**Compact pneumatic linear cylinder, 25 mm stroke**

**Who needs it**
- We supply machine builders. They fit such units into assembly machines to push, feed and carry grippers.
- They want guidance and drive in one flat unit, with no separate slide.

**What it must do**
- Deliver 200 N of useful force in both directions at 6 bar; withstand 10 bar.
- Carry 4 kg at up to 300 mm/s, or 1 kg at 500 mm/s, centred on an end face, without outside dampers.
- With 4 kg at full reach, the load face drops less than 0.2 mm. Free rotation stays below 0.2° either way.
- Each end position can be set inward by at least 4 mm.
- Work with the body fixed and the load at either end, or with both ends fixed and the body travelling. Either way it bolts to a flat face.

**Limits**
- Space including travel, without air fittings: 220 x 80 x 30 mm.
- Mass: 1.2 kg at most.
- Indoor use, dry air filtered to 40 µm, no lubricator.
- Rod seals can be changed without taking out any piston.

**Must fit**
- Body: two mounting holes 20 mm apart, for M5 screws from above or M6 from below, with 9 H7 centring seats underneath; four M5 threads on one long side, 77 x 16.5 mm.
- Moving ends: two M5 threads 20 mm apart on the outer face, with 9 H7 seats; two M5 threads 40 mm apart on the top edge.
- Air: M5 fittings on a long side, or feed through the mounting face.
- Two magnetic switches in type 8 slots, bought by the customer.

**Volume, cost and making**
- 2,000 a year. A middle-priced product: cost matters, but not ahead of guidance.
- The maker is a machining shop for pneumatic components. Assembly is by hand with simple presses, and only small, simple moulds can be paid for.

# The design

**What 200 N and 4 kg ask for**

A cylinder runs at a steady speed only if the load leaves part of the thrust for friction and exhaust pressure. I let the load take about three quarters: 200 / 0.75 = 267 N, or 444 mm² at 6 bar. The 4 kg load brings 39 N of side force and, with about 0.5 kg of moving frame, 0.5 x 4.5 x 0.3² = 0.2 J at the stops. One kilogram at 500 mm/s gives nearly the same.

**Two bores under a 30 mm ceiling**

One piston on a 10 mm rod, with guide rods beside it, would need a 26 mm bore for that area. With 2 mm walls the body is 30 mm high before anything can run clear of a flat face, so it loses.

Two 20 mm bores with 10 mm rods give 2 x π/4 x (20² − 10²) = 471 mm²: 282 N at 6 bar and 471 N at 10 bar. The rods also serve as the guides. The body is 24 mm high, with 2 mm of wall over the bores. At 46 mm between axes it is 72 mm wide, and the 26 mm web between the bores holds the stop screws, mounting holes and switch slots.

**Rods that leave at both ends**

Rods leaving at one end only would make a shorter unit. But push and pull would differ, the pistons would have to guide, and the body could not travel between fixed ends. I take through rods with a yoke plate at each end.

Each rod runs in two bushes whose centres are 68 mm apart. At full reach the load face is 65 mm beyond the nearer one. Each rod then bends by 19.6 x 65² x (68 + 65) / (3 x 193,000 x 491) = 0.04 mm. The 0.03 mm of play in the bushes adds about 0.04 mm. An 8 mm rod would bend 2.4 times as much and leave only 1 mm of wall round the M6 thread in its end.

**A piston clamped between two half rods**

A one-piece rod would need grooves and rings to hold the piston, and these leave play. I split the rod instead. One half carries a 7 mm spigot and an M6 stud; the other has the pilot bore and thread. Their shoulders clamp a 12 mm piston and a 7 mm magnet holder. At 3 N m the clamping force is about 3 / (0.2 x 0.006) = 2,500 N, against 236 N of thrust per piston at 10 bar and about 650 N per rod at the stops.

Both halves are stainless 304, turned, then ground centreless to 9.97 mm. Piston and holder are turned from brass and aluminium, which leave the magnet's field alone. The ring magnet is glued to the holder with 0.2 mm to spare, so clamping does not load it. A double-acting nitrile seal closes the bore, and a split nylon ring keeps brass off aluminium.

**Bearings true to the bore**

Ball bushes would run with less friction but want hardened rods and more length. Wrapped bushes of 10 x 12 x 15 mm with a bronze and PTFE lining are enough: the nearer one carries about 38 N, or 38 / (10 x 15) = 0.25 MPa. At 0.3 m/s that is 0.08 MPa m/s, where such linings stand about 1.8.

Each bush sits in a turned aluminium cartridge, pressed into a 21 H7 seat against a cone. The seat is wider than the 20 mm bore, so piston seals pass it untouched. A circlip and end ring back the press fit; should it slip, the cartridge moves 0.3 mm. The four M5 side threads break into the seat only at the cartridge's 15 mm waist, outside its O-ring.

The lengths add up: 27.5 mm of bearing and bumper at each end, 19 mm of piston and holder, 25 mm of stroke and 2 mm of reserve at each end make a 103 mm body.

**Stopping 0.2 J in a 10.5 mm gap**

Air cushions or dampers would lengthen the unit. An M6 screw in the middle of each end face meets a 6 mm polyurethane disc in the yoke plate. Being midway between the rods, it does not rack the frame. At 10 bar I estimate 1.2 mm of compression and a 1.3 kN peak, still to be tested.

Head and lock nut fit in the 10.5 mm left between plate and body. Turned out by 5 mm, the screw still has about 8 mm in its thread. Bumpers on the cartridge noses, 2 mm beyond the stroke, act if a stop screw is missing.

**Plates that clear a flat face**

The plates stand 2 mm above the body, and the body stands 1 mm below the plates. So either can be bolted down while the other runs free.

They are 70 x 25 x 12 mm, milled from C45 flat bar and zinc-plated. Aluminium would save about 0.2 kg, but the mass limit does not need it, and steel threads stand repeated changes of tooling better. Countersunk M6 screws hold the rods in shallow seats.

**One port for two bores**

Each M5 port enters one long side, and its drilling runs on through the web into the other bore. Ports sit 6 mm below the axes, where the curve of the bore leaves about 4 mm of thread on the hole's axis, and 3 mm at the thinnest place, instead of 2.4 mm. They open into undercuts round the slim cartridge noses, beyond the travel of the piston seals.

Two plugged M4 ports in the underside serve a base plate. The left one stands away from its cross drilling, because a centring seat takes the face that its O-ring would need. A 2.4 mm channel, closed by a pressed-in ball, joins them.

The valve, throttles and hoses are outside. If the body travels, its hoses need slack for 25 mm. The unit has no cables of its own; switch leads leave along the slots.

**What 2,000 a year pays for**

About 206 m of body section a year justifies an extrusion die, which also forms the switch slots. Seats and bores are finished after the holes that cross them, so no burr is left in a seal's way. Discs, bumpers, end rings and wear rings come from small moulds. Seals, bushes, magnets, circlips and screws are bought.

**Assembly and seal changes**

The ball, plugs and right cartridges go in first. The greased rods with their pistons enter from the left, followed by the left cartridges. Rod seals go on next, from outside, over a sleeve that covers the spanner flats; then come end rings, circlips, stop screws and plates. The two rods of a unit are paired by length so that the plates sit square. To change a rod seal, a fitter removes one plate, a circlip and an end ring.

**Check against the brief**

- Force: not shown yet; by area 282 N for 200 N of load, which leaves 82 N for friction, to be tested.
- 10 bar: the thinnest wall under pressure, 1.4 mm over the undercuts, sees 1 x 10.6 / 1.4 = 7.6 MPa, and 6063-T6 yields at about 170; leakage to be tested at 15 bar.
- 4 kg at 300 mm/s and 1 kg at 500 mm/s: to be tested. Full speed takes 471 mm² x 0.5 m/s x 7, about 100 l/min of free air, through an M5 fitting.
- Drop: 0.08 mm by calculation, with the load's centre at the face; a centre 30 mm further out adds about 0.02 mm. Rotation: 0.03 / 46, or 0.04° either way. Both are within 0.2 on nominal sizes; bush scatter is to be measured.
- End setting: met, 5 mm each for 4 mm asked.
- Both ways of mounting: met, with 1 and 2 mm of clearance.
- Space: met, 198 x 72 x 26 mm including travel, within 220 x 80 x 30 mm.
- Mass: met; the volumes give about 0.9 kg of the 1.2 kg allowed.
- Hole patterns, ports and slots: met, but the M5 side threads are whole all round for only their first 4 mm, so the torque they stand must be worked out and tested. Switching through the body wall is to be tested.
- Dry air: greased once at assembly; life to be tested.
- Seal change: met.
- Cost: not costed; to be done before release.

Weak spots that stay open:
- The soft stops let the end position shift by about 0.2 mm between 6 and 10 bar (189 N more on roughly 1,100 N/mm).
- Nothing holds the slide without air: with the stroke upright, 4 kg could drop by up to 25 mm, so before such use the port whose air carries the load needs a pilot-operated check valve, to be tested with the supply cut. It may cost some speed, and before a seal is changed the load must be propped and then the trapped air let out, by a hand valve between the check valve and the port. Like the other valves, these two belong to the machine, and so does the prop, whose height depends on the load. A sheet packed with each unit must call for all three; it isn't in the model yet.
- The 2.4 mm channel may slow a unit fed from below; its flow at 500 mm/s has to be worked out.
- The stud's 4.7 mm neck carries 2,500 / 17.3 = 145 MPa plus twist: about half the torque adds 74 MPa of shear, together √(145² + 3 x 74²) = 194 MPa. Annealed 304 yields at about 205, so the rod must change to cold-drawn bar of higher stated strength, and the 3 N m must be controlled.
- The body wall is 1 mm at the circlip groove, whose flank takes 236 / 34 = 7 MPa if a cartridge slips at 10 bar.
- The gaps beside the plates can trap fingers, so the machine needs a guard. A cover fixed to the body would stand in the way of a load on the plates' top edges, so I leave the guard to the machine builder, and the same sheet must call for it. Whether the buyer agrees to provide guard, valves and prop is still to be asked.

design.py (build123d, millimetres) builds the pieces and their assembly, and ends with product, the parts list, where each made piece names the folder of its shop programs. Its other words: bodies: what moves as one, the first standing still; joins: how the copies of a body hold; joints: a tree, each at 0 in the pose drawn; flexible: thin and springy; stops: copies that meet at the end of a range; order: each copy with the way it comes from, and how far; show: about six seconds of the product at work; stands: false if it is held, hung or bolted down; mounted: what a wall, door or bench holds; beside: lies by the product; yearly: how many are made in a year; spec: the ratings, loads, sizes and flows of such a product; drives: what moves each axis; tools: tool points with their payload.

FILE: design.py
"""Twin-piston slide cylinder with through rods and two yoke plates: 20 mm bores, 25 mm stroke, 10 bar."""

import math

from build123d import *


# Rating
BORE = 20
STROKE = 25
ROD_D = 10
ROD_PITCH = 46
WORKING_BAR, MOST_BAR = 6, 10
WORKING_AREA = 2 * math.pi / 4 * (BORE**2 - ROD_D**2)
THRUST, MOST_THRUST = (math.floor(WORKING_AREA * bar / 10) for bar in (WORKING_BAR, MOST_BAR))  # N, either way

# Holes
PITCH = {4: 0.7, 5: 0.8, 6: 1}  # ISO metric coarse
DRILL_POINT = 140
MOUTH = 0.25  # chamfer of tapped holes, seats and pockets
LEAD_ANGLE = 30  # lead-in for seals and press fits
BEAD, BEAD_T, BEAD_GROOVE_W = 0.4, 0.7, 0.8  # rim by which bumpers and buffer discs snap into an undercut

# Body
BODY_L, BODY_W, BODY_H = 103, 72, 24
BODY_CORNER, BODY_EDGE = 0.8, 0.2
SLOT_PITCH = 17.5
SLOT_MOUTH, SLOT_W, SLOT_DEPTH, SLOT_LIP = 5.3, 6.5, 5.3, 2  # sensor slot type 8
SLOT_CORNER = 0.4
SEAT_D = 21  # H7; piston seals and O-rings pass it, and the holes in it, without touching
SEAT_DEPTH = 17.7  # a cone follows, which leads the seals in and stops the cartridge
CLIP_DEPTH = 1.5
CLIP_GROOVE_D, CLIP_GROOVE_W = 22, 1.1  # DIN 472 for a 21 bore
MOUNT_M, MOUNT_PITCH, MOUNT_FROM_END = 6, 20, 30.5
MOUNT_CORE = 5.1  # lets an M5 screw through the M6 thread
MOUNT_BORE_D, MOUNT_BORE_DEPTH = 9.2, 5.7  # takes an ISO 4762 M5 head
SLEEVE_SEAT_D, SLEEVE_SEAT_DEPTH = 9.01, 2.1
SIDE_M, SIDE_PITCH_X, SIDE_PITCH_Z = 5, 77, 16.5
SIDE_THREAD, SIDE_DRILL = 7.5, 9  # 1.5 d; they break only into the closed room round a cartridge's waist, and end before a screw can touch it
STOP_M = 6
STOP_THREAD, STOP_DRILL = 15.5, 17.5
PORT_M, PORT_PITCH, PORT_DROP = 5, 55, 6  # M5 air ports on the far side, below the axes where the wall is thicker
PORT_DEPTH = (BODY_L - PORT_PITCH) / 2  # from the end face
PORT_THREAD = 8  # right through the wall, for M5 push-in fittings with 4 of thread
CROSS_DRILL = 53  # from a port through the far bore and the web into the near bore
UNDERCUT_D, UNDERCUT_W = 21.2, 5  # ports and cross drillings open here, clear of a passing piston seal; a lead-in on each side
BASE_M, BASE_THREAD, BASE_DRILL = 4, 6, 7.5  # plugged second ports in the underside, to feed it through a base plate with O-rings
CHANNEL_Y, CHANNEL_DROP = -6.5, 8.7  # a lengthwise air way joins the left base port to the left cross drilling
CHANNEL_D, CHANNEL_L = 2.4, PORT_DEPTH + 2
BALL_D, BALL_SEAT_D, BALL_SEAT_DEPTH = 2.5, 2.45, 3  # a pressed-in ball closes it
BALL_SUNK, BALL_MOUTH = 0.05, 0.1

# Yoke plate
PLATE_W, PLATE_H, PLATE_T = 70, 25, 12
PLATE_ABOVE = 14  # top edge above the rod axes
PLATE_CORNER, PLATE_EDGE = 1, 0.4
PLATE_GAP = 10.5  # to the body at the end of the stroke; both stop screws are set alike
LOAD_M, LOAD_PITCH = 5, 20
TOP_M, TOP_PITCH = 5, 40
TOP_THREAD, TOP_DRILL = 7, 8.5
ROD_SEAT_D, ROD_SEAT_DEPTH = 10.05, 2
SCREW_M, SCREW_CLEAR, SCREW_SINK_D = 6, 6.6, 15  # thread and clearance hole
BUFFER_D, BUFFER_T = 12, 6  # 95 Shore A: 0.2 J and the thrust at 10 bar press it in by a fifth
BUFFER_HEAD = 1.5  # guided in the pocket's throat
BUFFER_THROAT = BUFFER_HEAD + BEAD_T - BEAD_GROOVE_W
BUFFER_STEM_D, BUFFER_DRAFT = 11.4, 2  # the stem stands on the pocket's floor, with room to bulge
VENT_D = 1

# Piston and magnet holder
PISTON_D, PISTON_L, HOLDER_L = 19.5, 12, 7
STACK_L = PISTON_L + HOLDER_L
SEAL_AT, SEAL_GROOVE_D, SEAL_GROOVE_W = 2.5, 14, 2.5
WEAR_AT, WEAR_GROOVE_D, WEAR_GROOVE_W = 7, 17, 3.2
WEAR_D, WEAR_W, WEAR_SPLIT = 19.75, 3, 1.5
CORD, CORD_GROOVE_DEPTH, CORD_GROOVE_W = 1, 0.75, 1.4  # O-ring cord, squeezed by a quarter
MAGNET_D, MAGNET_BORE, MAGNET_T, MAGNET_PLAY = 19, 13, 3, 0.2  # glued, and spared the clamping force
EDGE = 0.3  # chamfer of turned pieces

# Rod and tail rod, which are screwed together at 3 N m and clamp piston and holder between them
ROD_PLAY = 0.03  # in the bushes
ROD_L = BODY_L + 2 * PLATE_GAP + STROKE + 2 * ROD_SEAT_DEPTH  # over both
HALF_L = (ROD_L - STACK_L) / 2
ROD_LEAD, ROD_LEAD_ANGLE = 1, 20  # leads the rod into bush and seal
FLAT_AF, FLAT_L = 9, 4.5  # each flat ends in a ramp for the seal's lip
ROD_THREAD, ROD_DRILL = 13, 16
SPIGOT_D, SPIGOT_PLAY = 7, 0.02  # in bores H7 of holder, piston and tail rod
PILOT_L, PILOT_DEPTH = 5, 6.5  # the spigot's end lines up the tail rod
SPIGOT_LEAD = 1  # leads it into the O-ring and the bores
STUD_M, STUD_L, NECK_D, NECK_L = 6, 8, 4.7, 2  # thread and its relief
CENTRE_D = 2  # centre hole in the stud
SPIGOT_END = HALF_L + STACK_L + PILOT_L + SPIGOT_LEAD
STUD_END = SPIGOT_END + NECK_L + STUD_L
TAIL_THREAD, TAIL_DRILL = 17.5, 20

# Bearing cartridge
CARTRIDGE_DEPTH, CARTRIDGE_L = 5.2, 21.3  # the end ring has play on it, so that the circlip always enters its groove
HEAD_D = SEAT_D + 0.02  # head and collar are pressed into the seat, one on each side of the waist
WAIST_D, WAIST_L = 15, SIDE_M + 0.6  # clears the side mounting screws
WAIST_AT = (BODY_L - SIDE_PITCH_X - WAIST_L) / 2 - CARTRIDGE_DEPTH
COLLAR_END = SEAT_DEPTH - CARTRIDGE_DEPTH
LAND_D, CARTRIDGE_ORING_AT = 19.9, 13.6  # the O-ring seals between the seat's cone and the undercut
NOSE_D, NOSE_L = 18, 5.5  # the air passes round it
ROD_SEAL_D, ROD_SEAL_POCKET, ROD_SEAL_MOUTH = 16, 3.8, 0.5  # with the end ring's play the seal has 4 of room
WEB_D, WEB_T = 10.4, 1
BUSH_D, BUSH_L = 12, 15  # ISO 3547
BUSH_SEAT_D = BUSH_D + 0.01  # H7 once coated
BUMPER_D, BUMPER_BORE, BUMPER_T = 15, 11, 2.5  # 2 beyond the end of the stroke
BUMPER_AT = ROD_SEAL_POCKET + WEB_T + BUSH_L
END_RING_D, END_RING_BORE, END_RING_T = 20.8, 13.2, 2.4

SLEEVE_D, SLEEVE_BORE, SLEEVE_L = 8.99, 6.4, 4  # 9 h7
SLEEVE_PLACES = [(-15.5, -42), (-4.3, -42), (6.9, -42.7), (16.1, -42.7)]

# Bought parts
CLIP_T, CLIP_LUG, CLIP_BACK, CLIP_HOLE, CLIP_GAP = 1, 4.2, 2.4, 2, 5  # DIN 472 21 x 1
BUSH_PRESS, BUSH_LEAD, BUSH_EDGE, BUSH_JOINT = 0.03, 0.6, 0.2, 0.2
CARTRIDGE_ORING, PISTON_ORING = 18, SPIGOT_D
ROD_SEAL_H, WIPER_D, WIPER_H, LIP = 3.6, 13, 2.4, 0.3
PISTON_SEAL_W, PISTON_SEAL_WAIST, PISTON_SEAL_ROUND, PISTON_SEAL_SQUEEZE = 2.2, 1.4, 1, 0.4
HEX_AF, STOP_HEAD, STOP_L, NUT_H = 10, 4, 20, 3  # ISO 4017 and ISO 4035
WASHER_FACE_D, WASHER_FACE_T = 8.9, 0.4
STOP_OUT = STOP_L - (PLATE_GAP - STOP_HEAD - NUT_H) + PITCH[STOP_M]  # until the screw has left body and nut
SCREW_HEAD_D, SCREW_L, SCREW_KEY, SCREW_SOCKET = 13.44, 20, 4, 2.5  # ISO 10642, tightened to 4.5 N m
PLUG_L, PLUG_KEY, PLUG_SOCKET, PLUG_SUNK = 4, 2, 1.5, 0.2  # ISO 4026

# Hole patterns, from the middle of the body or plate
SIDES = (1, -1)
ROD_Y = [side * ROD_PITCH / 2 for side in SIDES]
MOUNT_X = [-BODY_L / 2 + MOUNT_FROM_END + k * MOUNT_PITCH for k in range(2)]
SIDE_XZ = [(a * SIDE_PITCH_X / 2, b * SIDE_PITCH_Z / 2) for a in SIDES for b in SIDES]
PORT_X = [side * PORT_PITCH / 2 for side in SIDES]
BASE_X = [PORT_X[0], MOUNT_X[0] - MOUNT_PITCH]  # the left one stands off its cross drilling, where the sleeve seat leaves no face for an O-ring
LOAD_Y = [side * LOAD_PITCH / 2 for side in SIDES]
TOP_Y = [side * TOP_PITCH / 2 for side in SIDES]
ON_BASE = (Align.CENTER, Align.CENTER, Align.MIN)
HANGING = (Align.CENTER, Align.CENTER, Align.MAX)


def core(m):
    """Tap drill of a metric thread."""
    return m - PITCH[m]


def point(d):
    """Height of a drill's point."""
    return d / 2 / math.tan(math.radians(DRILL_POINT / 2))


def lead(radial, angle=LEAD_ANGLE):
    """Length of a lead-in."""
    return radial / math.tan(math.radians(angle))


def facing(origin, outward):
    """A place on a face; holes go down its -z."""
    return Plane(origin, z_dir=outward).location


def cutter(*profile):
    """The room of a hole, from (radius, depth) pairs."""
    with BuildPart(mode=Mode.PRIVATE) as room:
        with BuildSketch(Plane.XZ) as half:
            with BuildLine():
                Polyline((0, 0), *[(r, -depth) for r, depth in profile], *([(0, -profile[-1][1])] if profile[-1][0] else []), close=True)
            make_face()
        revolve(half.sketch, Axis.Z)
    return room.part


def drilled_hole(d, depth):
    return cutter((d / 2, 0), (d / 2, depth), (0, depth + point(d)))


def tapped_hole(m, thread, drill):
    return cutter((m / 2 + MOUTH, 0), (m / 2, MOUTH), (m / 2, thread), (core(m) / 2, thread), (core(m) / 2, drill), (0, drill + point(core(m))))


def pocket(d, depth, mouth=MOUTH):
    return cutter((d / 2 + mouth, 0), (d / 2, mouth), (d / 2, depth))


def body_section(bore):
    """The extrusion: two bores and two sensor slots."""
    top, undercut = BODY_H / 2, (SLOT_W - SLOT_MOUTH) / 2
    flank = [(SLOT_MOUTH / 2, top), (SLOT_MOUTH / 2, top - SLOT_LIP), (SLOT_W / 2, top - SLOT_LIP - undercut), (SLOT_W / 2, top - SLOT_DEPTH)]
    with BuildSketch(mode=Mode.PRIVATE) as section:
        RectangleRounded(BODY_W, BODY_H, BODY_CORNER)
        with Locations(*[(side * SLOT_PITCH / 2, 0) for side in SIDES]):
            Polygon(*[(-y, z) for y, z in flank], *reversed(flank), align=None, mode=Mode.SUBTRACT)
        fillet([v for v in section.vertices() if abs(v.X) < SLOT_PITCH], SLOT_CORNER)
        with Locations(*[(y, 0) for y in ROD_Y]):
            Circle(bore / 2, mode=Mode.SUBTRACT)
    return section.sketch


def make_body():
    end, top = BODY_L / 2, BODY_H / 2
    section = Plane.YZ * body_section(BORE)
    near, far, ramp = PORT_DEPTH - UNDERCUT_W / 2, PORT_DEPTH + UNDERCUT_W / 2, lead((UNDERCUT_D - BORE) / 2)
    seat = cutter(
        (SEAT_D / 2 + MOUTH, 0), (SEAT_D / 2, MOUTH),
        (SEAT_D / 2, CLIP_DEPTH), (CLIP_GROOVE_D / 2, CLIP_DEPTH), (CLIP_GROOVE_D / 2, CLIP_DEPTH + CLIP_GROOVE_W), (SEAT_D / 2, CLIP_DEPTH + CLIP_GROOVE_W),
        (SEAT_D / 2, SEAT_DEPTH), (BORE / 2, SEAT_DEPTH + lead((SEAT_D - BORE) / 2)),
        (BORE / 2, near - ramp), (UNDERCUT_D / 2, near), (UNDERCUT_D / 2, far), (BORE / 2, far + ramp),
    )
    stop_hole = tapped_hole(STOP_M, STOP_THREAD, STOP_DRILL)
    side_hole = tapped_hole(SIDE_M, SIDE_THREAD, SIDE_DRILL)
    port = tapped_hole(PORT_M, PORT_THREAD, CROSS_DRILL)
    base_port = tapped_hole(BASE_M, BASE_THREAD, BASE_DRILL)
    mount_mouth = pocket(MOUNT_M, PITCH[MOUNT_M])
    sleeve_seat = pocket(SLEEVE_SEAT_D, SLEEVE_SEAT_DEPTH)
    ball_seat = pocket(BALL_SEAT_D, BALL_SEAT_DEPTH, BALL_MOUTH)
    channel = drilled_hole(CHANNEL_D, CHANNEL_L)
    with BuildPart() as body:
        with BuildSketch(Plane.YZ):
            RectangleRounded(BODY_W, BODY_H, BODY_CORNER)
        extrude(amount=end, both=True)
        chamfer([edge for face in body.faces().filter_by(Axis.X) for edge in face.edges()], BODY_EDGE)
        extrude(section, amount=BODY_L, both=True, mode=Mode.INTERSECT)
        # cartridge seats with their undercuts, and stop screw holes
        with Locations(*[facing((side * end, y, 0), (side, 0, 0)) for side in SIDES for y in ROD_Y]):
            add(seat, mode=Mode.SUBTRACT)
        with Locations(*[facing((side * end, 0, 0), (side, 0, 0)) for side in SIDES]):
            add(stop_hole, mode=Mode.SUBTRACT)
        # mounting holes
        with Locations(*[(x, 0, top) for x in MOUNT_X]):
            CounterBoreHole(MOUNT_M / 2, MOUNT_BORE_D / 2, MOUNT_BORE_DEPTH)
        with Locations(*[(x, 0, top - MOUNT_BORE_DEPTH) for x in MOUNT_X]):
            add(mount_mouth, mode=Mode.SUBTRACT)
        with Locations(*[facing((x, 0, -top), (0, 0, -1)) for x in MOUNT_X]):
            add(sleeve_seat, mode=Mode.SUBTRACT)
        with Locations(*[facing((x, -BODY_W / 2, z), (0, -1, 0)) for x, z in SIDE_XZ]):
            add(side_hole, mode=Mode.SUBTRACT)
        # air ways
        with Locations(*[facing((x, BODY_W / 2, -PORT_DROP), (0, 1, 0)) for x in PORT_X]):
            add(port, mode=Mode.SUBTRACT)
        with Locations(facing((-end, CHANNEL_Y, -CHANNEL_DROP), (-1, 0, 0))):
            add(ball_seat, mode=Mode.SUBTRACT)
            add(channel, mode=Mode.SUBTRACT)
        with Locations(*[facing((x, CHANNEL_Y, -top), (0, 0, -1)) for x in BASE_X]):
            add(base_port, mode=Mode.SUBTRACT)
    return body.part


def make_yoke_plate():
    """The inner face lies at x = 0 and the rod axes at z = 0."""
    rod_seat = pocket(ROD_SEAT_D, ROD_SEAT_DEPTH)
    r = BUFFER_D / 2
    buffer_pocket = cutter((r + MOUTH, 0), (r, MOUTH), (r, BUFFER_THROAT), (r + BEAD, BUFFER_THROAT), (r + BEAD, BUFFER_T))
    sleeve_seat = pocket(SLEEVE_SEAT_D, SLEEVE_SEAT_DEPTH)
    load_hole = pocket(LOAD_M, PLATE_T)
    top_hole = tapped_hole(TOP_M, TOP_THREAD, TOP_DRILL)
    with BuildPart() as plate:
        with BuildSketch(Plane.YZ) as outline:
            with Locations((0, PLATE_ABOVE - PLATE_H / 2)):
                Rectangle(PLATE_W, PLATE_H)
            chamfer(outline.vertices(), PLATE_CORNER)
        extrude(amount=PLATE_T)
        chamfer([edge for face in plate.faces().filter_by(Axis.X) for edge in face.edges()], PLATE_EDGE)
        # rod fixings
        with Locations(*[facing((PLATE_T, y, 0), (1, 0, 0)) for y in ROD_Y]):
            CounterSinkHole(SCREW_CLEAR / 2, SCREW_SINK_D / 2, counter_sink_angle=90)
        with Locations(*[facing((0, y, 0), (-1, 0, 0)) for y in ROD_Y]):
            add(rod_seat, mode=Mode.SUBTRACT)
        # buffer pocket and its vent
        with Locations(facing((0, 0, 0), (-1, 0, 0))):
            add(buffer_pocket, mode=Mode.SUBTRACT)
            Hole(VENT_D / 2)
        # mounting holes for the load
        with Locations(*[facing((0, y, 0), (-1, 0, 0)) for y in LOAD_Y]):
            add(load_hole, mode=Mode.SUBTRACT)
        with Locations(*[facing((PLATE_T, y, 0), (1, 0, 0)) for y in LOAD_Y]):
            add(sleeve_seat, mode=Mode.SUBTRACT)
        with Locations(*[(PLATE_T / 2, y, PLATE_ABOVE) for y in TOP_Y]):
            add(top_hole, mode=Mode.SUBTRACT)
    return plate.part


def rod_half():
    """What rod and tail rod share. The end that sits in the yoke plate lies at z = 0."""
    r, flat, flat_end = (ROD_D - ROD_PLAY) / 2, FLAT_AF / 2, ROD_SEAT_DEPTH + FLAT_L
    tip = r - ROD_LEAD * math.tan(math.radians(ROD_LEAD_ANGLE))
    screw_hole = tapped_hole(SCREW_M, ROD_THREAD, ROD_DRILL)
    with BuildPart(mode=Mode.PRIVATE) as half:
        with BuildSketch(Plane.XZ) as profile:
            Polygon((0, 0), (tip, 0), (r, ROD_LEAD), (r, HALF_L - MOUTH), (r - MOUTH, HALF_L), (0, HALF_L), align=None)
        revolve(profile.sketch, Axis.Z)
        with Locations(facing((0, 0, 0), (0, 0, -1))):
            add(screw_hole, mode=Mode.SUBTRACT)
        # spanner flats and their ramps
        with BuildSketch(Plane.YZ) as flats:
            Polygon((flat, 0), (ROD_D, 0), (ROD_D, flat_end + lead(ROD_D - flat)), (flat, flat_end), align=None)
            mirror(about=Plane.YZ)
        extrude(flats.sketch, ROD_D, both=True, mode=Mode.SUBTRACT)
    return half.part


def make_rod():
    """Its spigot carries holder and piston, and screws into the tail rod."""
    half = rod_half()
    r, stud, neck = (SPIGOT_D - SPIGOT_PLAY) / 2, STUD_M / 2, NECK_D / 2
    with BuildPart() as rod:
        add(half)
        with BuildSketch(Plane.XZ):
            Polygon(
                (0, HALF_L), (r, HALF_L), (r, SPIGOT_END - SPIGOT_LEAD), (stud, SPIGOT_END), (neck, SPIGOT_END), (neck, STUD_END - STUD_L),
                (stud, STUD_END - STUD_L), (stud, STUD_END - (stud - neck)), (neck, STUD_END), (CENTRE_D / 2, STUD_END), (0, STUD_END - lead(CENTRE_D / 2)),
                align=None,
            )
        revolve(axis=Axis.Z)
    return rod.part


def make_tail_rod():
    half = rod_half()
    pilot = pocket(SPIGOT_D, PILOT_DEPTH)
    stud_hole = tapped_hole(STUD_M, TAIL_THREAD, TAIL_DRILL)
    with BuildPart() as rod:
        add(half)
        with Locations((0, 0, HALF_L)):
            add(pilot, mode=Mode.SUBTRACT)
            add(stud_hole, mode=Mode.SUBTRACT)
    return rod.part


def make_piston():
    """The face that the tail rod bears on lies at z = 0; the holder closes the O-ring's recess in the other."""
    recess = SPIGOT_D / 2 + CORD_GROOVE_DEPTH
    with BuildPart() as piston:
        with BuildSketch(Plane.XZ) as half:
            Polygon(
                (SPIGOT_D / 2, 0), (PISTON_D / 2, 0), (PISTON_D / 2, PISTON_L),
                (recess, PISTON_L), (recess, PISTON_L - CORD_GROOVE_W), (SPIGOT_D / 2, PISTON_L - CORD_GROOVE_W),
                align=None,
            )
            levels = half.vertices().group_by(Axis.Y)
            chamfer([*levels[0], *levels[-1]], EDGE)
            with Locations((SEAL_GROOVE_D / 2, SEAL_AT)):
                Rectangle(BORE / 2, SEAL_GROOVE_W, align=Align.MIN, mode=Mode.SUBTRACT)
            with Locations((WEAR_GROOVE_D / 2, WEAR_AT)):
                Rectangle(BORE / 2, WEAR_GROOVE_W, align=Align.MIN, mode=Mode.SUBTRACT)
        revolve(axis=Axis.Z)
    return piston.part


def make_magnet_holder():
    """The hub's face, which bears on the piston, lies at z = 0."""
    hub, step = (MAGNET_BORE - MAGNET_PLAY) / 2, MAGNET_T + MAGNET_PLAY
    with BuildPart() as holder:
        with BuildSketch(Plane.XZ) as half:
            Polygon((SPIGOT_D / 2, 0), (hub, 0), (hub, step), (PISTON_D / 2, step), (PISTON_D / 2, HOLDER_L), (SPIGOT_D / 2, HOLDER_L), align=None)
            levels = half.vertices().group_by(Axis.Y)
            chamfer([levels[0].sort_by(Axis.X)[-1], levels[1].sort_by(Axis.X)[-1], *levels[-1]], EDGE)
        revolve(axis=Axis.Z)
    return holder.part


def make_cartridge():
    """The outer face lies at z = 0 and the nose points to +z."""
    head, waist, waist_end = HEAD_D / 2, WAIST_D / 2, WAIST_AT + WAIST_L
    land_end, bush_at = CARTRIDGE_L - NOSE_L, ROD_SEAL_POCKET + WEB_T
    with BuildPart() as cartridge:
        with BuildSketch(Plane.XZ) as half:
            Polygon(
                (ROD_SEAL_D / 2 + ROD_SEAL_MOUTH, 0), (head, 0), (head, WAIST_AT - EDGE), (head - EDGE, WAIST_AT), (waist, WAIST_AT),
                (waist, waist_end), (head - EDGE, waist_end), (head, waist_end + EDGE), (head, COLLAR_END),
                (LAND_D / 2, COLLAR_END + lead(head - LAND_D / 2)), (LAND_D / 2, land_end),
                (NOSE_D / 2, land_end), (NOSE_D / 2, CARTRIDGE_L), (BUMPER_D / 2, CARTRIDGE_L), (BUMPER_D / 2, BUMPER_AT),
                (BUSH_SEAT_D / 2, BUMPER_AT), (BUSH_SEAT_D / 2, bush_at), (WEB_D / 2, bush_at), (WEB_D / 2, ROD_SEAL_POCKET),
                (ROD_SEAL_D / 2, ROD_SEAL_POCKET), (ROD_SEAL_D / 2, lead(ROD_SEAL_MOUTH)),
                align=None,
            )
            levels = half.vertices().group_by(Axis.Y)
            head_edge = levels[0].sort_by(Axis.X)[-1]
            land_edge = levels[-3].sort_by(Axis.X)[-1]
            bush_edge = levels[-2].sort_by(Axis.X)[0]
            chamfer([head_edge, *levels[-1], land_edge, bush_edge], EDGE)
            with Locations((BORE / 2 - CORD_GROOVE_DEPTH, CARTRIDGE_ORING_AT)):
                Rectangle(BORE / 2, CORD_GROOVE_W, align=Align.MIN, mode=Mode.SUBTRACT)
            with Locations((0, BUMPER_AT)):
                Rectangle(BUMPER_D / 2 + BEAD, BEAD_GROOVE_W, align=Align.MIN, mode=Mode.SUBTRACT)
        revolve(axis=Axis.Z)
    return cartridge.part


def make_end_ring():
    """Holds the rod seal in its pocket; the face under the circlip lies at z = 0."""
    with BuildPart() as ring:
        with BuildSketch():
            Circle(END_RING_D / 2)
            Circle(END_RING_BORE / 2, mode=Mode.SUBTRACT)
        extrude(amount=END_RING_T)
        chamfer(ring.faces().sort_by(Axis.Z)[-1].edges(), EDGE)
    return ring.part


def make_wear_ring():
    with BuildPart() as ring:
        with BuildSketch():
            Circle(WEAR_D / 2)
            Circle(WEAR_GROOVE_D / 2, mode=Mode.SUBTRACT)
            Rectangle(WEAR_D, WEAR_SPLIT, align=(Align.MAX, Align.CENTER), mode=Mode.SUBTRACT)
        extrude(amount=WEAR_W)
    return ring.part


def make_bumper():
    """The back, with the bead, lies at z = 0."""
    with BuildPart() as bumper:
        Cylinder(BUMPER_D / 2, BUMPER_T, align=ON_BASE)
        Cylinder(BUMPER_D / 2 + BEAD, BEAD_T, align=ON_BASE)
        Hole(BUMPER_BORE / 2)
        chamfer(bumper.faces().sort_by(Axis.Z)[-1].edges(), EDGE)
    return bumper.part


def make_buffer_disc():
    """The bead's back lies at z = 0, with the head above it and the stem below."""
    with BuildPart() as disc:
        Cylinder(BUFFER_D / 2, BEAD_T + BUFFER_HEAD, align=ON_BASE)
        Cylinder(BUFFER_D / 2 + BEAD, BEAD_T, align=ON_BASE)
        with BuildSketch():
            Circle(BUFFER_STEM_D / 2)
        extrude(amount=BEAD_T + BUFFER_HEAD - BUFFER_T, taper=BUFFER_DRAFT)
    return disc.part


def make_centring_sleeve():
    with BuildPart() as sleeve:
        Cylinder(SLEEVE_D / 2, SLEEVE_L, align=ON_BASE)
        Hole(SLEEVE_BORE / 2)
        chamfer(sleeve.edges().filter_by(GeomType.CIRCLE), MOUTH)
    return sleeve.part


def make_bush():
    with BuildPart() as bush:
        Cylinder((BUSH_D + BUSH_PRESS) / 2, BUSH_L, align=ON_BASE)
        chamfer(bush.edges().filter_by(GeomType.CIRCLE), BUSH_LEAD, BUSH_EDGE, reference=bush.faces().filter_by(GeomType.CYLINDER)[0])
        Hole(ROD_D / 2)
        chamfer(bush.edges().filter_by(GeomType.CIRCLE).group_by(SortBy.RADIUS)[0], BUSH_EDGE)
        Box(BUSH_JOINT, BUSH_D, BUSH_L, align=(Align.CENTER, Align.MAX, Align.MIN), mode=Mode.SUBTRACT)
    return bush.part


def make_rod_seal():
    """Drawn free. The heel lies at z = 0, the lips open to +z toward the air, and the wiper points to -z."""
    inner, outer, h = ROD_D / 2, ROD_SEAL_D / 2, ROD_SEAL_H
    middle = (inner + outer) / 2
    with BuildPart() as seal:
        with BuildSketch(Plane.XZ):
            Polygon(
                (inner - LIP / 2, -WIPER_H), (inner + 2 * LIP, -WIPER_H), (WIPER_D / 2, -WIPER_H / 3), (WIPER_D / 2, 0),
                (outer, 0), (outer, h / 2), (outer + LIP, h - LIP), (outer - 2 * LIP, h), (middle, h / 2),
                (inner + 2 * LIP, h), (inner - LIP, h - LIP), (inner + LIP / 2, h / 3), (inner + LIP / 2, -WIPER_H / 2),
                align=None,
            )
        revolve(axis=Axis.Z)
    return seal.part


def make_piston_seal():
    """Drawn free: two beads and a waist, which seal either way."""
    inner, outer = SEAL_GROOVE_D / 2, BORE / 2 + PISTON_SEAL_SQUEEZE
    with BuildPart() as seal:
        with BuildSketch(Plane.XZ):
            with Locations(((inner + outer) / 2, 0)):
                RectangleRounded(outer - inner, PISTON_SEAL_W, PISTON_SEAL_ROUND)
            with Locations(*[((inner + outer) / 2, side * PISTON_SEAL_W / 2) for side in SIDES]):
                Circle((PISTON_SEAL_W - PISTON_SEAL_WAIST) / 2, mode=Mode.SUBTRACT)
        revolve(axis=Axis.Z)
    return seal.part


def make_cartridge_o_ring():
    with BuildPart() as ring:
        Torus((CARTRIDGE_ORING + CORD) / 2, CORD / 2)
    return ring.part


def make_piston_o_ring():
    with BuildPart() as ring:
        Torus((PISTON_ORING + CORD) / 2, CORD / 2)
    return ring.part


def make_magnet():
    with BuildPart() as magnet:
        Cylinder(MAGNET_D / 2, MAGNET_T, align=ON_BASE)
        Hole(MAGNET_BORE / 2)
        chamfer(magnet.edges().filter_by(GeomType.CIRCLE), EDGE)
    return magnet.part


def make_circlip():
    outer = CLIP_GROOVE_D / 2
    reach, across = outer - CLIP_LUG + CLIP_HOLE, CLIP_GAP / 2 + CLIP_HOLE
    turn = math.asin(across / reach)
    with BuildPart() as clip:
        with BuildSketch() as flat:
            Circle(outer + CLIP_BACK)
            with Locations((0, -0.2 * CLIP_BACK)):
                Circle(outer - 0.8 * CLIP_BACK, mode=Mode.SUBTRACT)
            with Locations(Rot(0, 0, math.degrees(turn))):
                with Locations((-CLIP_GAP / 4, -outer)):
                    Rectangle(2 * CLIP_HOLE + CLIP_GAP / 2, 2 * CLIP_LUG)
            mirror(about=Plane.YZ)
            Circle(outer, mode=Mode.INTERSECT)
            Rectangle(CLIP_GAP, 2 * outer, align=(Align.CENTER, Align.MAX), mode=Mode.SUBTRACT)
            fillet(flat.vertices(), 0.2 * CLIP_BACK)
            with Locations(*[(side * across, -reach * math.cos(turn)) for side in SIDES]):
                Circle(CLIP_HOLE / 2, mode=Mode.SUBTRACT)
        extrude(amount=CLIP_T)
    return clip.part


def hexagon(height, both_faces):
    """A screw's head or a nut's blank, with its corners turned off."""
    corner = HEX_AF / 2 / math.cos(math.radians(30))
    bevel = (corner - HEX_AF / 2) * math.tan(math.radians(30))
    under = [(HEX_AF / 2 - EDGE, 0), (corner + EDGE, bevel + EDGE)] if both_faces else [(corner + EDGE, 0)]
    with BuildPart(mode=Mode.PRIVATE) as blank:
        with BuildSketch(Plane.XZ) as half:
            Polygon((0, 0), *under, (corner + EDGE, height - bevel - EDGE), (HEX_AF / 2 - EDGE, height), (0, height), align=None)
        revolve(half.sketch, Axis.Z)
        with BuildSketch() as flats:
            RegularPolygon(corner, 6)
        extrude(flats.sketch, height, mode=Mode.INTERSECT)
    return blank.part


def make_stop_screw():
    head = hexagon(STOP_HEAD - WASHER_FACE_T, both_faces=False)
    with BuildPart() as screw:
        Cylinder(STOP_M / 2, STOP_L, align=HANGING)
        chamfer(screw.faces().sort_by(Axis.Z)[0].edges(), 0.6 * PITCH[STOP_M])
        Cylinder(WASHER_FACE_D / 2, WASHER_FACE_T, align=ON_BASE)
        with Locations((0, 0, WASHER_FACE_T)):
            add(head)
    return screw.part


def make_lock_nut():
    blank = hexagon(NUT_H, both_faces=True)
    with BuildPart() as nut:
        add(blank)
        Hole(STOP_M / 2)
    return nut.part


def make_rod_screw():
    with BuildPart() as screw:
        Cylinder(SCREW_M / 2, SCREW_L, align=HANGING)
        chamfer(screw.faces().sort_by(Axis.Z)[0].edges(), 0.6 * PITCH[SCREW_M])
        Cone(SCREW_M / 2, SCREW_HEAD_D / 2, (SCREW_HEAD_D - SCREW_M) / 2, align=HANGING)
        with BuildSketch():
            RegularPolygon(SCREW_KEY / 2, 6, major_radius=False)
        extrude(amount=-SCREW_SOCKET, mode=Mode.SUBTRACT)
    return screw.part


def make_port_plug():
    with BuildPart() as plug:
        Cylinder(BASE_M / 2, PLUG_L, align=HANGING)
        chamfer(plug.faces().sort_by(Axis.Z)[0].edges(), 0.6 * PITCH[BASE_M])
        with BuildSketch():
            RegularPolygon(PLUG_KEY / 2, 6, major_radius=False)
        extrude(amount=-PLUG_SOCKET, mode=Mode.SUBTRACT)
    return plug.part


def make_sealing_ball():
    with BuildPart() as ball:
        Sphere(BALL_D / 2)
    return ball.part


# Places. The frame stands at the right end of its stroke.
AXIS_Z = BODY_H / 2
END_X = BODY_L / 2
FRAME_X = STROKE / 2
PLATE_X = {side: FRAME_X + side * (ROD_L / 2 - ROD_SEAT_DEPTH) for side in SIDES}
PISTON_X = FRAME_X - STACK_L / 2
MOUTHS = [(side, y) for side in SIDES for y in ROD_Y]
ROD_TURN, STOP_TURN, NUT_TURN = -15, {1: 10, -1: 25}, {1: 0, -1: 10}  # as flats and hexagons stand once tightened


def along(x, y, way, z=AXIS_Z):
    """A round piece on a line parallel to the rods, with its +z toward way."""
    return Plane((x, y, z), x_dir=(0, 0, 1), z_dir=(way, 0, 0)).location


def in_mouths(depth, turn=0):
    """One place in each end of each bore, so deep under the end face, with +z inward."""
    return [along(side * (END_X - depth), y, -side) * Rot(0, 0, turn) for side, y in MOUTHS]


def on_rods(at):
    """One place on each rod, so far from the piston's left face."""
    return [along(PISTON_X + at, y, 1) for y in ROD_Y]


if __name__ == "__main__":
    body, rod, tail_rod, yoke_plate = make_body(), make_rod(), make_tail_rod(), make_yoke_plate()
    piston, magnet_holder, wear_ring = make_piston(), make_magnet_holder(), make_wear_ring()
    cartridge, end_ring, bumper = make_cartridge(), make_end_ring(), make_bumper()
    buffer_disc, centring_sleeve = make_buffer_disc(), make_centring_sleeve()
    bush, rod_seal, piston_seal, magnet = make_bush(), make_rod_seal(), make_piston_seal(), make_magnet()
    cartridge_o_ring, piston_o_ring = make_cartridge_o_ring(), make_piston_o_ring()
    circlip, sealing_ball, port_plug = make_circlip(), make_sealing_ball(), make_port_plug()
    stop_screw, lock_nut, rod_screw = make_stop_screw(), make_lock_nut(), make_rod_screw()
    screw_top = PLATE_T - (SCREW_SINK_D - SCREW_HEAD_D) / 2
    ball_depth = BALL_D / 2 + BALL_SUNK
    assembly = Compound(children=[
        Location((0, 0, AXIS_Z)) * body,  # Body-1
        along(ball_depth - END_X, CHANNEL_Y, 1, AXIS_Z - CHANNEL_DROP) * sealing_ball,  # Sealing ball-1
        *[facing((x, CHANNEL_Y, PLUG_SUNK), (0, 0, -1)) * port_plug for x in BASE_X],  # Port plug
        *[place * cartridge for place in in_mouths(CARTRIDGE_DEPTH)],  # Cartridge
        *[place * bush for place in in_mouths(CARTRIDGE_DEPTH + ROD_SEAL_POCKET + WEB_T)],  # Bush
        *[place * bumper for place in in_mouths(CARTRIDGE_DEPTH + BUMPER_AT)],  # Bumper
        *[place * cartridge_o_ring for place in in_mouths(CARTRIDGE_DEPTH + CARTRIDGE_ORING_AT + CORD_GROOVE_W / 2)],  # Cartridge O-ring
        *[place * rod_seal for place in in_mouths(CARTRIDGE_DEPTH)],  # Rod seal
        *[place * end_ring for place in in_mouths(CARTRIDGE_DEPTH - END_RING_T)],  # End ring
        *[place * circlip for place in in_mouths(CLIP_DEPTH, 90)],  # Circlip
        *[along(side * END_X, 0, side) * Rot(0, 0, NUT_TURN[side]) * lock_nut for side in SIDES],  # Lock nut
        *[along(side * (END_X + PLATE_GAP - STOP_HEAD), 0, side) * Rot(0, 0, STOP_TURN[side]) * stop_screw for side in SIDES],  # Stop screw
        *[along(FRAME_X + ROD_L / 2, y, -1) * Rot(0, 0, -ROD_TURN) * rod for y in ROD_Y],  # Rod
        *[along(FRAME_X - ROD_L / 2, y, 1) * Rot(0, 0, ROD_TURN) * tail_rod for y in ROD_Y],  # Tail rod
        *[place * piston for place in on_rods(0)],  # Piston
        *[place * piston_seal for place in on_rods(SEAL_AT + SEAL_GROOVE_W / 2)],  # Piston seal
        *[place * wear_ring for place in on_rods(WEAR_AT + (WEAR_GROOVE_W - WEAR_W) / 2)],  # Wear ring
        *[place * piston_o_ring for place in on_rods(PISTON_L - CORD_GROOVE_W / 2)],  # Piston O-ring
        *[place * magnet for place in on_rods(PISTON_L + MAGNET_PLAY)],  # Magnet
        *[place * magnet_holder for place in on_rods(PISTON_L)],  # Magnet holder
        *[Location((PLATE_X[side], 0, AXIS_Z), (0, 0, 90 - 90 * side)) * yoke_plate for side in SIDES],  # Yoke plate
        *[along(PLATE_X[side] + side * (BUFFER_HEAD + BEAD_T), 0, -side) * buffer_disc for side in SIDES],  # Buffer disc
        *[along(PLATE_X[side] + side * screw_top, y, side) * rod_screw for side, y in MOUTHS],  # Rod screw
        *[Location((x, y, 0)) * centring_sleeve for x, y in SLEEVE_PLACES],  # Centring sleeve
    ])

RIGHT, LEFT, UP, DOWN = [1, 0, 0], [-1, 0, 0], [0, 0, 1], [0, 0, -1]


def copies(name, *numbers):
    return [f"{name}-{n}" for n in numbers]


def put(names, way, travel):
    return {"put": names, "from": way, "travel": travel}


def cartridge_steps(n):
    inside = LEFT if n < 3 else RIGHT
    return {"group": f"bearing {n}", "steps": [
        {"put": [f"Cartridge-{n}"]},
        put([f"Bush-{n}"], inside, 25),
        put([f"Bumper-{n}"], inside, 10),
        put([f"Cartridge O-ring-{n}"], inside, 15),
    ]}


def rod_steps(n):
    return [
        {"group": f"piston {n}", "steps": [
            {"put": [f"Piston-{n}"]},
            put([f"Piston seal-{n}"], LEFT, 10),
            put([f"Wear ring-{n}"], RIGHT, 10),
        ]},
        {"group": f"holder {n}", "steps": [{"put": [f"Magnet holder-{n}"]}, put([f"Magnet-{n}"], LEFT, 10)]},
        {"group": f"rod {n}", "steps": [
            {"put": [f"Rod-{n}"]},
            put([f"@holder {n}"], LEFT, 40),
            put([f"Piston O-ring-{n}"], LEFT, 35),
            put([f"@piston {n}"], LEFT, 35),
            put([f"Tail rod-{n}"], LEFT, 20),
        ]},
    ]


def closing_steps(numbers, way, travel):
    """The rod seals go on from outside once the rods are in, over a fitting sleeve that covers the flats and needn't enter the bush."""
    return [put(copies(name, *numbers), way, travel) for name in ("Rod seal", "End ring", "Circlip")]


def yoke_steps(n, way):
    return [
        {"group": f"stop {n}", "steps": [{"put": [f"Stop screw-{n}"]}, put([f"Lock nut-{n}"], [-v for v in way], 20)]},
        put([f"@stop {n}"], way, 20),
        {"group": f"yoke {n}", "steps": [{"put": [f"Yoke plate-{n}"]}, put([f"Buffer disc-{n}"], [-v for v in way], 12)]},
        put([f"@yoke {n}"], way, 15),
        put(copies("Rod screw", 2 * n - 1, 2 * n), way, 25),
    ]


def stroke_setting(name, n, way, stroke):
    """With its plate run clear, a stop screw is turned out to shorten the stroke by up to 5, and its nut is locked; turned on, it comes out."""
    return {
        "name": name, "type": "screw", "on": "barrel", "moves": name, "at": [way[0] * END_X, 0, AXIS_Z], "axis": way, "pitch": PITCH[STOP_M],
        "range": [0, 360 * STOP_OUT / PITCH[STOP_M]], "comes_out": True,
        "after": {"stroke": stroke}, "holds_by": [f"Lock nut-{n}", f"Stop screw-{n}"],
    }


def thread(m, male, start, end):
    return {"male": male, "d": m, "pitch": PITCH[m], "from": [0, 0, start], "to": [0, 0, end]}


def chambers(x):
    """From the port at x, round the far cartridge's nose and through the web, to the near bore."""
    return {"of": "air", "bar": MOST_BAR, "in": [x, BODY_W / 2 - 1, AXIS_Z - PORT_DROP], "out": [x, -(ROD_PITCH - BORE) / 2, AXIS_Z - PORT_DROP], "bore": 2}


def air_way():
    """From behind the left base port's plug, along the channel and through the left cross drilling, to the near bore."""
    return chambers(PORT_X[1]) | {"in": [BASE_X[1] + BASE_M, CHANNEL_Y, AXIS_Z - CHANNEL_DROP]}


product = {
    "name": "Twin-piston slide cylinder 20 x 25",
    "yearly": 2000,
    "pieces": {
        "Body": {"folder": "body", "material": "aluminium 6063-T6", "finish": "silver anodised aluminium"},
        "Rod": {"folder": "rod", "material": "stainless steel 304", "finish": "polished stainless steel", "threads": [thread(STUD_M, True, STUD_END - STUD_L, STUD_END)]},
        "Tail rod": {"folder": "tail_rod", "material": "stainless steel 304", "finish": "polished stainless steel", "threads": [thread(STUD_M, False, HALF_L - PILOT_DEPTH, HALF_L - TAIL_THREAD)]},
        "Yoke plate": {"folder": "yoke_plate", "material": "steel C45", "finish": "zinc steel"},
        "Piston": {"folder": "piston", "material": "brass C360", "finish": "brass"},
        "Magnet holder": {"folder": "magnet_holder", "material": "aluminium 6061-T6", "finish": "aluminium"},
        "Cartridge": {"folder": "cartridge", "material": "aluminium 6061-T6", "finish": "silver anodised aluminium"},
        "End ring": {"folder": "end_ring", "material": "acetal (POM)", "finish": "black plastic"},
        "Wear ring": {"folder": "wear_ring", "material": "PA6", "finish": "white plastic", "flexible": True},
        "Bumper": {"folder": "bumper", "material": "TPU", "finish": "#8a8798 plastic"},
        "Buffer disc": {"folder": "buffer_disc", "material": "TPU", "finish": "#8a8798 plastic"},
        "Centring sleeve": {"folder": "centring_sleeve", "material": "stainless steel 303", "finish": "stainless steel"},
        "Bush": {"bought": "wrapped composite bush 10 x 12 x 15", "material": "mild steel strip with sintered bronze and PTFE lining", "finish": "tin-plated steel", "grams": 3.89},
        "Rod seal": {"bought": "pneumatic rod seal with wiper 10 x 16 x 6, polyurethane u-cup, 16 bar", "material": "polyurethane rubber 90 shore a", "finish": "black rubber", "grams": 0.5},
        "Piston seal": {"bought": "pneumatic piston seal 20 x 14 x 2.2, double-acting, NBR, 16 bar", "material": "rubber NBR", "finish": "black rubber", "grams": 0.4},
        "Cartridge O-ring": {"bought": "ORING 18x1", "material": "rubber NBR"},
        "Piston O-ring": {"bought": "ORING 7x1", "material": "rubber NBR"},
        "Magnet": {"bought": "ring magnet 19 x 13 x 3, magnetised along, neodymium", "material": "neodymium magnet", "finish": "nickel", "grams": 3.4},
        "Circlip": {"bought": "bore circlip DIN 472 21 x 1, groove 22 x 1.1", "material": "spring steel", "finish": "blackened spring steel", "grams": 0.95},
        "Sealing ball": {"bought": "BALL 2.5"},
        "Port plug": {"bought": "ISO4026 M4x4", "finish": "zinc steel"},
        "Stop screw": {"bought": "ISO4017 M6x20"},
        "Lock nut": {"bought": "ISO4035 M6"},
        "Rod screw": {"bought": "ISO10642 M6x20", "finish": "zinc steel"},
    },
    "bodies": {
        "barrel": ["Body-1"],
        "frame": [
            *[copy for name in ("Rod", "Tail rod", "Piston", "Piston seal", "Wear ring", "Piston O-ring", "Magnet", "Magnet holder", "Yoke plate", "Buffer disc") for copy in copies(name, 1, 2)],
            *copies("Rod screw", 1, 2, 3, 4),
        ],
        "right stop": ["Stop screw-1"],
        "left stop": ["Stop screw-2"],
    },
    "joins": [
        ["Sealing ball-1", "Body-1", "press"],
        *[[f"Port plug-{n}", "Body-1", "glue"] for n in (1, 2)],  # thread sealant that a key can undo
        *[[f"Cartridge-{n}", "Body-1", "press"] for n in range(1, 5)],
        *[[f"Bush-{n}", f"Cartridge-{n}", "press"] for n in range(1, 5)],
        *[[f"Bumper-{n}", f"Cartridge-{n}", "snap"] for n in range(1, 5)],
        *[[f"Circlip-{n}", "Body-1", "snap"] for n in range(1, 5)],
        *[[f"Magnet-{n}", f"Magnet holder-{n}", "glue"] for n in (1, 2)],
        *[[f"Buffer disc-{n}", f"Yoke plate-{n}", "snap"] for n in (1, 2)],
        # thread locker that a key or spanner can undo
        *[[f"Tail rod-{n}", f"Rod-{n}", "glue"] for n in (1, 2)],
        *[[f"Rod screw-{n}", f"Rod-{n}", "glue"] for n in (1, 2)],
        *[[f"Rod screw-{n + 2}", f"Tail rod-{n}", "glue"] for n in (1, 2)],
    ],
    "joints": [
        {"name": "stroke", "type": "slide", "on": "barrel", "moves": "frame", "at": [0, 0, AXIS_Z], "axis": LEFT, "range": [0, STROKE]},
        stroke_setting("right stop", 1, RIGHT, 0),
        stroke_setting("left stop", 2, LEFT, STROKE),
    ],
    "stops": [
        {"joint": "stroke", "at": 0, "between": ["Buffer disc-2", "Stop screw-2"]},
        {"joint": "stroke", "at": STROKE, "between": ["Buffer disc-1", "Stop screw-1"]},
    ],
    # The only supply is air at 1 to 10 bar from an outside 5/2 valve: the right port drives the frame to the left, the left port back.
    # There are no electrics: proximity switches for the two slots are sold apart.
    "drives": [{"joint": "stroke", "by": ["Body-1", "Piston-1"], "rated": THRUST, "peak": MOST_THRUST, "speed": 500, "brake": False}],
    "tools": [{"on": "Yoke plate-1", "at": [PLATE_X[1] + PLATE_T, 0, AXIS_Z], "payload_kg": 4}],  # at up to 300 mm/s, for 0.2 J at the stops; 1 kg at full speed
    "order": [
        {"put": ["Body-1"]},
        put(["Sealing ball-1"], LEFT, 10),
        put(copies("Port plug", 1, 2), DOWN, 10),
        *[cartridge_steps(n) for n in range(1, 5)],
        put(["@bearing 1"], RIGHT, 30), put(["@bearing 2"], RIGHT, 30),
        *rod_steps(1), *rod_steps(2),
        put(["@rod 1"], LEFT, 150), put(["@rod 2"], LEFT, 150),  # greased
        put(["@bearing 3"], LEFT, 45), put(["@bearing 4"], LEFT, 45),
        *closing_steps((1, 2), RIGHT, 50), *closing_steps((3, 4), LEFT, 25),
        *yoke_steps(1, RIGHT), *yoke_steps(2, LEFT),
        *[put([sleeve], UP, 10) for sleeve in copies("Centring sleeve", 1, 2, 3, 4)],
    ],
    "show": [
        {"move": {"stroke": STROKE}, "seconds": 1.5}, {"move": {"stroke": 0}, "seconds": 1.5},
        {"move": {"stroke": STROKE}, "seconds": 0.7}, {"move": {"stroke": 0}, "seconds": 0.7},
        {"move": {"stroke": STROKE}, "seconds": 0.7}, {"move": {"stroke": 0}, "seconds": 0.7},
    ],
    "stands": False,  # it is bolted into a machine, whose guard must keep fingers from between plates and body
    "mounted": ["Body-1"],
    "beside": copies("Centring sleeve", 1, 2, 3, 4),
    "spec": {
        "size": [ROD_L + 2 * (PLATE_T - ROD_SEAT_DEPTH), None, AXIS_Z + PLATE_ABOVE],
        "grams": 1000,
        "mates": [["Body-1", "M5"], ["Body-1", "M6"], ["Yoke plate-1", "M5"]],
        "work": [{"drive": "stroke", "by": "fluid", "out": "stroke", "travel": STROKE, "newtons": 200, "rated": THRUST}],
        "loads": [{"in": "Body-1", "bar": MOST_BAR}, {"on": "Yoke plate-1", "newtons": MOST_THRUST, "way": LEFT, "at": [PLATE_X[1] + PLATE_T, 0, AXIS_Z]}],
        "flows": [*[chambers(x) for x in PORT_X], air_way()],
    },
}
